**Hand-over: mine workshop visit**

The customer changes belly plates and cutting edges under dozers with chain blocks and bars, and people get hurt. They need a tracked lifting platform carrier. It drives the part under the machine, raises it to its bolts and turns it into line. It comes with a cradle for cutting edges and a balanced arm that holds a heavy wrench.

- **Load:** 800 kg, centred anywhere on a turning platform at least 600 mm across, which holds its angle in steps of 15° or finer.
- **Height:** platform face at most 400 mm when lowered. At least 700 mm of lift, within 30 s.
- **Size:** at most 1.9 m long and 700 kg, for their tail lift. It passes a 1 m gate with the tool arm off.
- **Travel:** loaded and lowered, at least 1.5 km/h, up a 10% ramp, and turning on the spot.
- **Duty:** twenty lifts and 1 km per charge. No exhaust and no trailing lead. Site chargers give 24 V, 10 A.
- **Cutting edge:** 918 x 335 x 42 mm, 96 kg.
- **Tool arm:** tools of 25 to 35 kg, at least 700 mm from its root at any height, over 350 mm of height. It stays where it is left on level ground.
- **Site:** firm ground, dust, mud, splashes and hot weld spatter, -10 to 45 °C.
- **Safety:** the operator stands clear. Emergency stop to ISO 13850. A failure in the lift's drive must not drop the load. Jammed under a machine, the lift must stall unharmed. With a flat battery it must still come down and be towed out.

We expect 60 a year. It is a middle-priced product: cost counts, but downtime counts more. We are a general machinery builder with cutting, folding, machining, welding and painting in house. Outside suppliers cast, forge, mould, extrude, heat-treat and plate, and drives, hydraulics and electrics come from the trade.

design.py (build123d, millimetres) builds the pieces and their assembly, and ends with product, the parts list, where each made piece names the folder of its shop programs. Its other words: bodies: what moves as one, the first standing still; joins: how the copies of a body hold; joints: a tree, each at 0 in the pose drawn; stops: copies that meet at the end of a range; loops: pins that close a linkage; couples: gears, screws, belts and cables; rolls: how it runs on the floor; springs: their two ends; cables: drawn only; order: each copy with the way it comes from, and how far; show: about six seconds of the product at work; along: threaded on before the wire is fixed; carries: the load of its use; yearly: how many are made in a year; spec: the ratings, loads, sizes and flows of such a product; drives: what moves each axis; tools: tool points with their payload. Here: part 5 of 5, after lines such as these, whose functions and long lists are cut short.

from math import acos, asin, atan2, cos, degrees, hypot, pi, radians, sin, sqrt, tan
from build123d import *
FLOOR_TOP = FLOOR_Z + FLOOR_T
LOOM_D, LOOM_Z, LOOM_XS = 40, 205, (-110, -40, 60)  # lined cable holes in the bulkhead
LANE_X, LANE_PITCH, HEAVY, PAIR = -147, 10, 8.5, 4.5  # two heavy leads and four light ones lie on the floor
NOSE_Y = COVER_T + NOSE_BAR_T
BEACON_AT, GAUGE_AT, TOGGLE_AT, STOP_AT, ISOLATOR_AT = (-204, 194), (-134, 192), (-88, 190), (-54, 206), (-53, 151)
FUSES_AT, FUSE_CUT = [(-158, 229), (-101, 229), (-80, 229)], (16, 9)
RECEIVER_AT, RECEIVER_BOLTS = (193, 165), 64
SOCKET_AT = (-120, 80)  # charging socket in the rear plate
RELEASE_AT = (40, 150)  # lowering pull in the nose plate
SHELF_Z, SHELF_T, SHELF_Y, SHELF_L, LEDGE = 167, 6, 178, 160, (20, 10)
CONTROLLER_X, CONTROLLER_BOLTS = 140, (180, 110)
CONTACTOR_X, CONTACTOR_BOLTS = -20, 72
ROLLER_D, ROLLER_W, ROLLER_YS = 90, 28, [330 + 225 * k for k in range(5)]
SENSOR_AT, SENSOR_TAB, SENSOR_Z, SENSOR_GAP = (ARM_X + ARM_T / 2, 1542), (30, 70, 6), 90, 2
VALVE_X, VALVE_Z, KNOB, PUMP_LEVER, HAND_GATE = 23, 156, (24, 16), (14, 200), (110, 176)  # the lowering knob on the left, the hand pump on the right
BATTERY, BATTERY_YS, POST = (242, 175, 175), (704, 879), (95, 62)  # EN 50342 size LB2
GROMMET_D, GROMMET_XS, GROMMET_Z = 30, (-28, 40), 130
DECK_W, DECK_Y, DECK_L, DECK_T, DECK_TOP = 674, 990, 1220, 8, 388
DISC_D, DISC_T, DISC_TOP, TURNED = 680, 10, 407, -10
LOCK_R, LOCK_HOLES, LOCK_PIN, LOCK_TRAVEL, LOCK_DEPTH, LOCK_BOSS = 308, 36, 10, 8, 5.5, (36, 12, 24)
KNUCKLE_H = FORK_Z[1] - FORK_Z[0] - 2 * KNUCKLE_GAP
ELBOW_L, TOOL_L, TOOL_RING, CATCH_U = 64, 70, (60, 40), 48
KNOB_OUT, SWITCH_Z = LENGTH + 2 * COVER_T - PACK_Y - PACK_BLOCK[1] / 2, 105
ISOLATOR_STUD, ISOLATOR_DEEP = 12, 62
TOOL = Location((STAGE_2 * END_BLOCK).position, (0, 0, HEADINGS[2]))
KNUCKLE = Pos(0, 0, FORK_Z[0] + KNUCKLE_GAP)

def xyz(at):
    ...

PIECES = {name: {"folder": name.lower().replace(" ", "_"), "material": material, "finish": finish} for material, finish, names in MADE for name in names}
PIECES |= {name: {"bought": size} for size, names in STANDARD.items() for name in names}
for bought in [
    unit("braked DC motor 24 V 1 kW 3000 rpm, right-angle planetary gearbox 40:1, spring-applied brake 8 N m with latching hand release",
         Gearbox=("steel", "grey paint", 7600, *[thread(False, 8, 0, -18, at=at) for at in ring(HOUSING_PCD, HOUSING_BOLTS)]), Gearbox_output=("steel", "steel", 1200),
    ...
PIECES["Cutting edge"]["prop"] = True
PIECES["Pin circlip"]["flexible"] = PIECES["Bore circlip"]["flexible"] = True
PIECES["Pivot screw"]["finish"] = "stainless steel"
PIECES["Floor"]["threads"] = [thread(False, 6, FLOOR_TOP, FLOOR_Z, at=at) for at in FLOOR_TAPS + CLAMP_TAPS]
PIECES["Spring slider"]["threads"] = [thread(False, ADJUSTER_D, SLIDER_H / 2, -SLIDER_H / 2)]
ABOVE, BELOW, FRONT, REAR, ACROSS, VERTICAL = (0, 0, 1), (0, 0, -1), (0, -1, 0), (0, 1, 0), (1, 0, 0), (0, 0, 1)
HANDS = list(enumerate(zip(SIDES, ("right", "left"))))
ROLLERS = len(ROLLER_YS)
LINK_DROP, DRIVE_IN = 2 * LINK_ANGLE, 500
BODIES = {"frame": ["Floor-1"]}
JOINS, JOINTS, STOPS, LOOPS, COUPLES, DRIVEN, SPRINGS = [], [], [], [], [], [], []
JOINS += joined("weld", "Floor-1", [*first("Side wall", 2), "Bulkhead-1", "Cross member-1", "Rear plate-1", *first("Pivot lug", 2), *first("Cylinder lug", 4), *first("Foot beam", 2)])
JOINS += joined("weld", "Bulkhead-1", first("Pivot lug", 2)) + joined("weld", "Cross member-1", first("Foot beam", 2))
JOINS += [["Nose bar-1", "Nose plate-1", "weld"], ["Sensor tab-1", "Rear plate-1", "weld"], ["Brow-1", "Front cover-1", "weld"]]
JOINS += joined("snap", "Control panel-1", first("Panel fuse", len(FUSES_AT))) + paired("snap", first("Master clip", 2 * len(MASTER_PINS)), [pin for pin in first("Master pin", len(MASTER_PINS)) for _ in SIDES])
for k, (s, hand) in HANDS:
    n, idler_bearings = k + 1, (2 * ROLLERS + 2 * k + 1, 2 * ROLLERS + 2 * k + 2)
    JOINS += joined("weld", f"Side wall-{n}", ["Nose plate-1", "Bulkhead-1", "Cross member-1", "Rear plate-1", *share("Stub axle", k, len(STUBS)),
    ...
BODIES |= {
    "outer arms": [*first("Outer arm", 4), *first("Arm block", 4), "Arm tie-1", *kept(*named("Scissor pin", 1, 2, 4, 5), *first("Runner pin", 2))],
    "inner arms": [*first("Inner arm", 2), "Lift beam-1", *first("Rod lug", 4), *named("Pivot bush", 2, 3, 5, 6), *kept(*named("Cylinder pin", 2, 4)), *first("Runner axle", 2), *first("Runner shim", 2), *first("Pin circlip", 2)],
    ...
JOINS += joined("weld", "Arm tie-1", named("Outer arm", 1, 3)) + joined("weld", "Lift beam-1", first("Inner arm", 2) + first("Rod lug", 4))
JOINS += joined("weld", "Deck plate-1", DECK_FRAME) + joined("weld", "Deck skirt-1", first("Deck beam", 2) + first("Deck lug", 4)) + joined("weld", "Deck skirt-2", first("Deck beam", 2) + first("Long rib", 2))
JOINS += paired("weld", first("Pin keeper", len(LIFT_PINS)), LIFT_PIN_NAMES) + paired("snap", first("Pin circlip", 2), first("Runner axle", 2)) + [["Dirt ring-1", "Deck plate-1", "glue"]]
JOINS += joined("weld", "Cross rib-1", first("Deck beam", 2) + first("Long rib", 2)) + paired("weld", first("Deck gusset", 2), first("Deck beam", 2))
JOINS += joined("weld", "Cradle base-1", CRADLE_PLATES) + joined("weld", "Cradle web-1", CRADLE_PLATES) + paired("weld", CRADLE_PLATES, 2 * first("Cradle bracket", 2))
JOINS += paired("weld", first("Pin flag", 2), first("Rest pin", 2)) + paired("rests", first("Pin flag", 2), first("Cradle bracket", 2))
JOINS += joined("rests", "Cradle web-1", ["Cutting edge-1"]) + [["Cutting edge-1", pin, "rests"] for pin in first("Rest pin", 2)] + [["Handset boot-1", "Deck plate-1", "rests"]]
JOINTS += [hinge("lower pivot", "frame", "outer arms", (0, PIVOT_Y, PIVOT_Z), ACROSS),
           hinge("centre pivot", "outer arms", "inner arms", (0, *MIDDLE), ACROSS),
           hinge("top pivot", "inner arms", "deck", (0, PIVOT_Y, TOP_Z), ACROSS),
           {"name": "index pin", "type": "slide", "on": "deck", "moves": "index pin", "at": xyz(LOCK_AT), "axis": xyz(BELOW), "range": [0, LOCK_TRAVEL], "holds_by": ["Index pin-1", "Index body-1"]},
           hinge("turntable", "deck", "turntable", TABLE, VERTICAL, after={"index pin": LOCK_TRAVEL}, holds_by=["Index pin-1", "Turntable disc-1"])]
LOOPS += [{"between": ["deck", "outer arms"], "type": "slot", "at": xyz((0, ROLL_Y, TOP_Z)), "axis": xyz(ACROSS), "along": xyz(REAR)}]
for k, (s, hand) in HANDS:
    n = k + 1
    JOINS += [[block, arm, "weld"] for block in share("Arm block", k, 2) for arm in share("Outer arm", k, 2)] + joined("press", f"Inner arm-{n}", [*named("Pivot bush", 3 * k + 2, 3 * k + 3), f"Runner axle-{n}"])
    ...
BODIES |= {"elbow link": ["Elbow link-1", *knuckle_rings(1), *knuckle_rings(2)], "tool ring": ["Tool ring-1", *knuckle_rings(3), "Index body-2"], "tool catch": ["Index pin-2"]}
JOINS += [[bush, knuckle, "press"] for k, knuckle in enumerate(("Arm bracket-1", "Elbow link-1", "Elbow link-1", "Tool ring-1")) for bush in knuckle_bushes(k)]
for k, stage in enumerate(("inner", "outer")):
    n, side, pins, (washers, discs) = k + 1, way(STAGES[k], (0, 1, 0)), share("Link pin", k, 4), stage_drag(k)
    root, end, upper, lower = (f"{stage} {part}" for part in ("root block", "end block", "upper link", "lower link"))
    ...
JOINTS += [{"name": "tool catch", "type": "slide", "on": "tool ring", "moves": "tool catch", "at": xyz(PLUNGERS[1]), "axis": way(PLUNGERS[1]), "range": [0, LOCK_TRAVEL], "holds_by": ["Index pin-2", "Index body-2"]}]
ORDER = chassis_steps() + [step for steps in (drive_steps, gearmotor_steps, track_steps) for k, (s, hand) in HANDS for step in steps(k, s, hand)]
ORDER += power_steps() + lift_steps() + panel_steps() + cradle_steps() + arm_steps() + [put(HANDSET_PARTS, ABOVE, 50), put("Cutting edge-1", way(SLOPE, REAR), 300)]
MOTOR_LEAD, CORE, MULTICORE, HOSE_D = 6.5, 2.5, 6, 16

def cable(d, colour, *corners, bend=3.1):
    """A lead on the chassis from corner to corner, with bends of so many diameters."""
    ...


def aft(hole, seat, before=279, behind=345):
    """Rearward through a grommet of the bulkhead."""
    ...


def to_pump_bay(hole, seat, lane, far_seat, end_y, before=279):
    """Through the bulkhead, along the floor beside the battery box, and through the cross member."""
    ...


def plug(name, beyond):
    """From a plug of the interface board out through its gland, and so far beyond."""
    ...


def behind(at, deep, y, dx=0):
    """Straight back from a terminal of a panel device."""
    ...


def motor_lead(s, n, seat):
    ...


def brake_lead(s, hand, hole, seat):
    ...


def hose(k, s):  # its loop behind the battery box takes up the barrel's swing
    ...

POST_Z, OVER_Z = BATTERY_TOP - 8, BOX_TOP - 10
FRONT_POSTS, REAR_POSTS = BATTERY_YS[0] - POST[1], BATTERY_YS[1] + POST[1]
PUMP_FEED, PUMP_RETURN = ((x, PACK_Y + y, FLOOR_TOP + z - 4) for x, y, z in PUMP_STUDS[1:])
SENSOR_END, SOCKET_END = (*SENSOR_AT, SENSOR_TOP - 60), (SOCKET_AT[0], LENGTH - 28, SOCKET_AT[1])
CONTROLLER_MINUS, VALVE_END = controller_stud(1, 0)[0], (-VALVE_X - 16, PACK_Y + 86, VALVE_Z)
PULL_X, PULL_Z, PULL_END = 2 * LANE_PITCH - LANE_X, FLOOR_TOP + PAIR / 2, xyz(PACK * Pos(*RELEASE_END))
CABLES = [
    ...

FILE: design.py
    cable(HEAVY, "black", (-POST[0], REAR_POSTS, POST_Z), (-POST[0], REAR_POSTS - 22, OVER_Z), (-POST[0], 720, OVER_Z), (-45, 640, OVER_Z), (-45, 580, OVER_Z), (GROMMET_XS[1], 583, OVER_Z),
          (GROMMET_XS[1], 583, GROMMET_Z), (GROMMET_XS[1], 490, GROMMET_Z), *aft(2, 4, 275, 430)[::-1], CONTROLLER_MINUS),
    cable(HEAVY, "black", CONTROLLER_MINUS, *aft(2, 3, 275, 380), (-100, 450, LOOM_Z - 15), *to_pump_bay(2, 3, 1, 4, 1385)[2:], (PUMP_RETURN[0], 1385, 67), (PUMP_RETURN[0], 1385, PUMP_RETURN[2]), PUMP_RETURN),
    motor_lead(1, 4, 0), motor_lead(1, 5, 5), motor_lead(-1, 2, 1), motor_lead(-1, 3, 2),
    brake_lead(1, "right", 1, 2), brake_lead(-1, "left", 0, 0),
    cable(PAIR, "grey", *plug("contactor", 14), (-85, 264, 187), (CONTACTOR_X, 245, 187), (CONTACTOR_X, SHELF_Y + 26, 187)),
    cable(PAIR, "grey", *plug("pump", 14), *to_pump_bay(0, 2, 2, 2, 1380), (-140, 1380, 83), (-140, 1380, FLOOR_TOP + 72)),
    cable(PAIR, "grey", *plug("valve", 14), *to_pump_bay(0, 1, 3, 1, 1362), (-75, 1362, 168), (-75, VALVE_END[1], 168), VALVE_END),
    cable(CORE, "grey", VALVE_END, (-60, VALVE_END[1], VALVE_Z - 10), (-60, VALVE_END[1], SWITCH_Z), (-VALVE_X - 13, VALVE_END[1], SWITCH_Z)),  # the valve's lead has two more cores, for the pressure switch
    cable(PAIR, "grey", *plug("sensor", 14), *to_pump_bay(0, 3, 4, 5, 1358), (-230, 1358, 45), (-230, 1578, 45), (210, 1578, 45), (*SENSOR_AT, 45), SENSOR_END),
    cable(PAIR, "red", *behind(FUSES_AT[2], 28, 240, 3), *to_pump_bay(0, 5, 5, 3, 1358), (-220, 1358, 80), (-220, 1548, 80), (SOCKET_AT[0], 1548, SOCKET_AT[1]), SOCKET_END),
    cable(PAIR, "black", SOCKET_END, (SOCKET_AT[0], 1548, SOCKET_AT[1]), (PUMP_RETURN[0], 1548, SOCKET_AT[1]), (PUMP_RETURN[0], 1548, 172), (PUMP_RETURN[0], 1470, 172), PUMP_RETURN),
    cable(CORE, "red", *behind(ISOLATOR_AT, ISOLATOR_DEEP, 86, -ISOLATOR_STUD), *behind(FUSES_AT[2], 28, 86, -3)[::-1]),
    cable(CORE, "red", *behind(ISOLATOR_AT, ISOLATOR_DEEP, 90, ISOLATOR_STUD), *behind(FUSES_AT[1], 28, 90, 3)[::-1]),
    cable(CORE, "red", *behind(FUSES_AT[1], 28, 60, 3), *behind(FUSES_AT[0], 28, 60, 3)[::-1]),
    cable(CORE, "red", *behind(FUSES_AT[0], 28, 70, -3), *behind(GAUGE_AT, 44, 70, -10)[::-1]),
    cable(CORE, "black", *behind(GAUGE_AT, 44, 79, 10), (CONTROLLER_MINUS[0], 79, 186), (CONTROLLER_MINUS[0], 100, 225), (CONTROLLER_MINUS[0], 190, 225), CONTROLLER_MINUS),
    cable(CORE, "red", *behind(FUSES_AT[1], 28, 55, -3), *behind(TOGGLE_AT, 28, 55, -4)[::-1]),
    cable(CORE, "black", *behind(TOGGLE_AT, 28, 68), *behind(GAUGE_AT, 44, 68, 10)[::-1]),  # the return of the toggle's lamp and of the board
    cable(PAIR, "red", *behind(TOGGLE_AT, 28, 60, 4), (-110, 88, 182), (-190, 75, 182), *plug("supply", 32)[::-1]),
    cable(PAIR, "yellow", *behind(STOP_AT, 47, 72), (-90, 78, 242), (-175, 70, 242), *plug("stop", 22)[::-1]),
    cable(PAIR, "grey", *behind(BEACON_AT, 16, 42), *plug("beacon", 18)[::-1]),
    cable(MULTICORE, "grey", (RECEIVER_AT[0] - 32, 34, 129), (20, 34, 129), (20, 64, 240), (-120, 64, 240), *plug("receiver", 22)[::-1]),
    cable(MULTICORE, "grey", *plug("controller", 22), (-10, 64, 218), (15, 130, 192), (CONTROLLER_X - 80, 135, 192)),
    # The lowering pull's cable runs between the motors, along the floor right of the battery box, and between the hoses over the valve block
    cable(PAIR, "black", (RELEASE_AT[0], NOSE_Y + 13, RELEASE_AT[1]), (RELEASE_AT[0], 60, RELEASE_AT[1]), (20, 410, PULL_Z), (20, 455, PULL_Z), (PULL_X, 535, PULL_Z), (PULL_X, 1030, PULL_Z),
          (0, 1150, PULL_Z), (0, 1330, 160), (0, 1400, PULL_END[2]), (0, 1425, PULL_END[2]), (PULL_END[0], 1490, PULL_END[2]), PULL_END, bend=12),
    *[hose(k, s) for k, (s, hand) in HANDS],
]

product = {
    "name": "Tracked lifting platform carrier",
    "yearly": 60,
    "pieces": PIECES,
    "bodies": BODIES,
    "joins": JOINS,
    "joints": JOINTS,
    "stops": STOPS,
    "loops": LOOPS,
    "couples": COUPLES,
    "springs": SPRINGS,
    "drives": DRIVEN,
    "tools": [{"on": "Turntable disc-1", "at": [0, DECK_Y, DISC_TOP], "payload_kg": 800}, {"on": "Tool ring-1", "at": xyz(TOOL * KNUCKLE * Pos(TOOL_L, 0, KNUCKLE_H)), "payload_kg": 35}],
    "carries": [{"on": ["Turntable disc-1"], "newtons": 7850}],
    "rolls": {"along": xyz(FRONT), "wheels": [[f"{hand} track", f"Sprocket plate-{2 * k + 1}"] for k, (s, hand) in HANDS]},
    "cables": CABLES,
    "order": ORDER,
    "show": [{"move": {"roll": DRIVE_IN, **{f"{hand} roller {i + 1}": round(degrees(2 * DRIVE_IN / ROLLER_D)) for _, (_, hand) in HANDS for i in range(ROLLERS)}}, "seconds": 1.5},
             {"move": {"right lift": 400, "left lift": 400}, "seconds": 2},
             {"move": {"index pin": LOCK_TRAVEL}, "seconds": 0.2},
             {"move": {"turntable": 30}, "seconds": 0.8},
             {"move": {"index pin": 0}, "seconds": 0.2},
             {"move": {"arm swing": 45, "inner elbow": 90, "outer elbow": 60, "inner reach": 20, "outer reach": 30}, "seconds": 1.3},
             {"move": {"right lift": 0, "left lift": 0}, "seconds": 1.5}],
    "spec": {"grams": 530000, "volts": 24,
             "loads": [{"on": "Tool ring-1", "newtons": 345, "way": xyz(BELOW)}]},
}
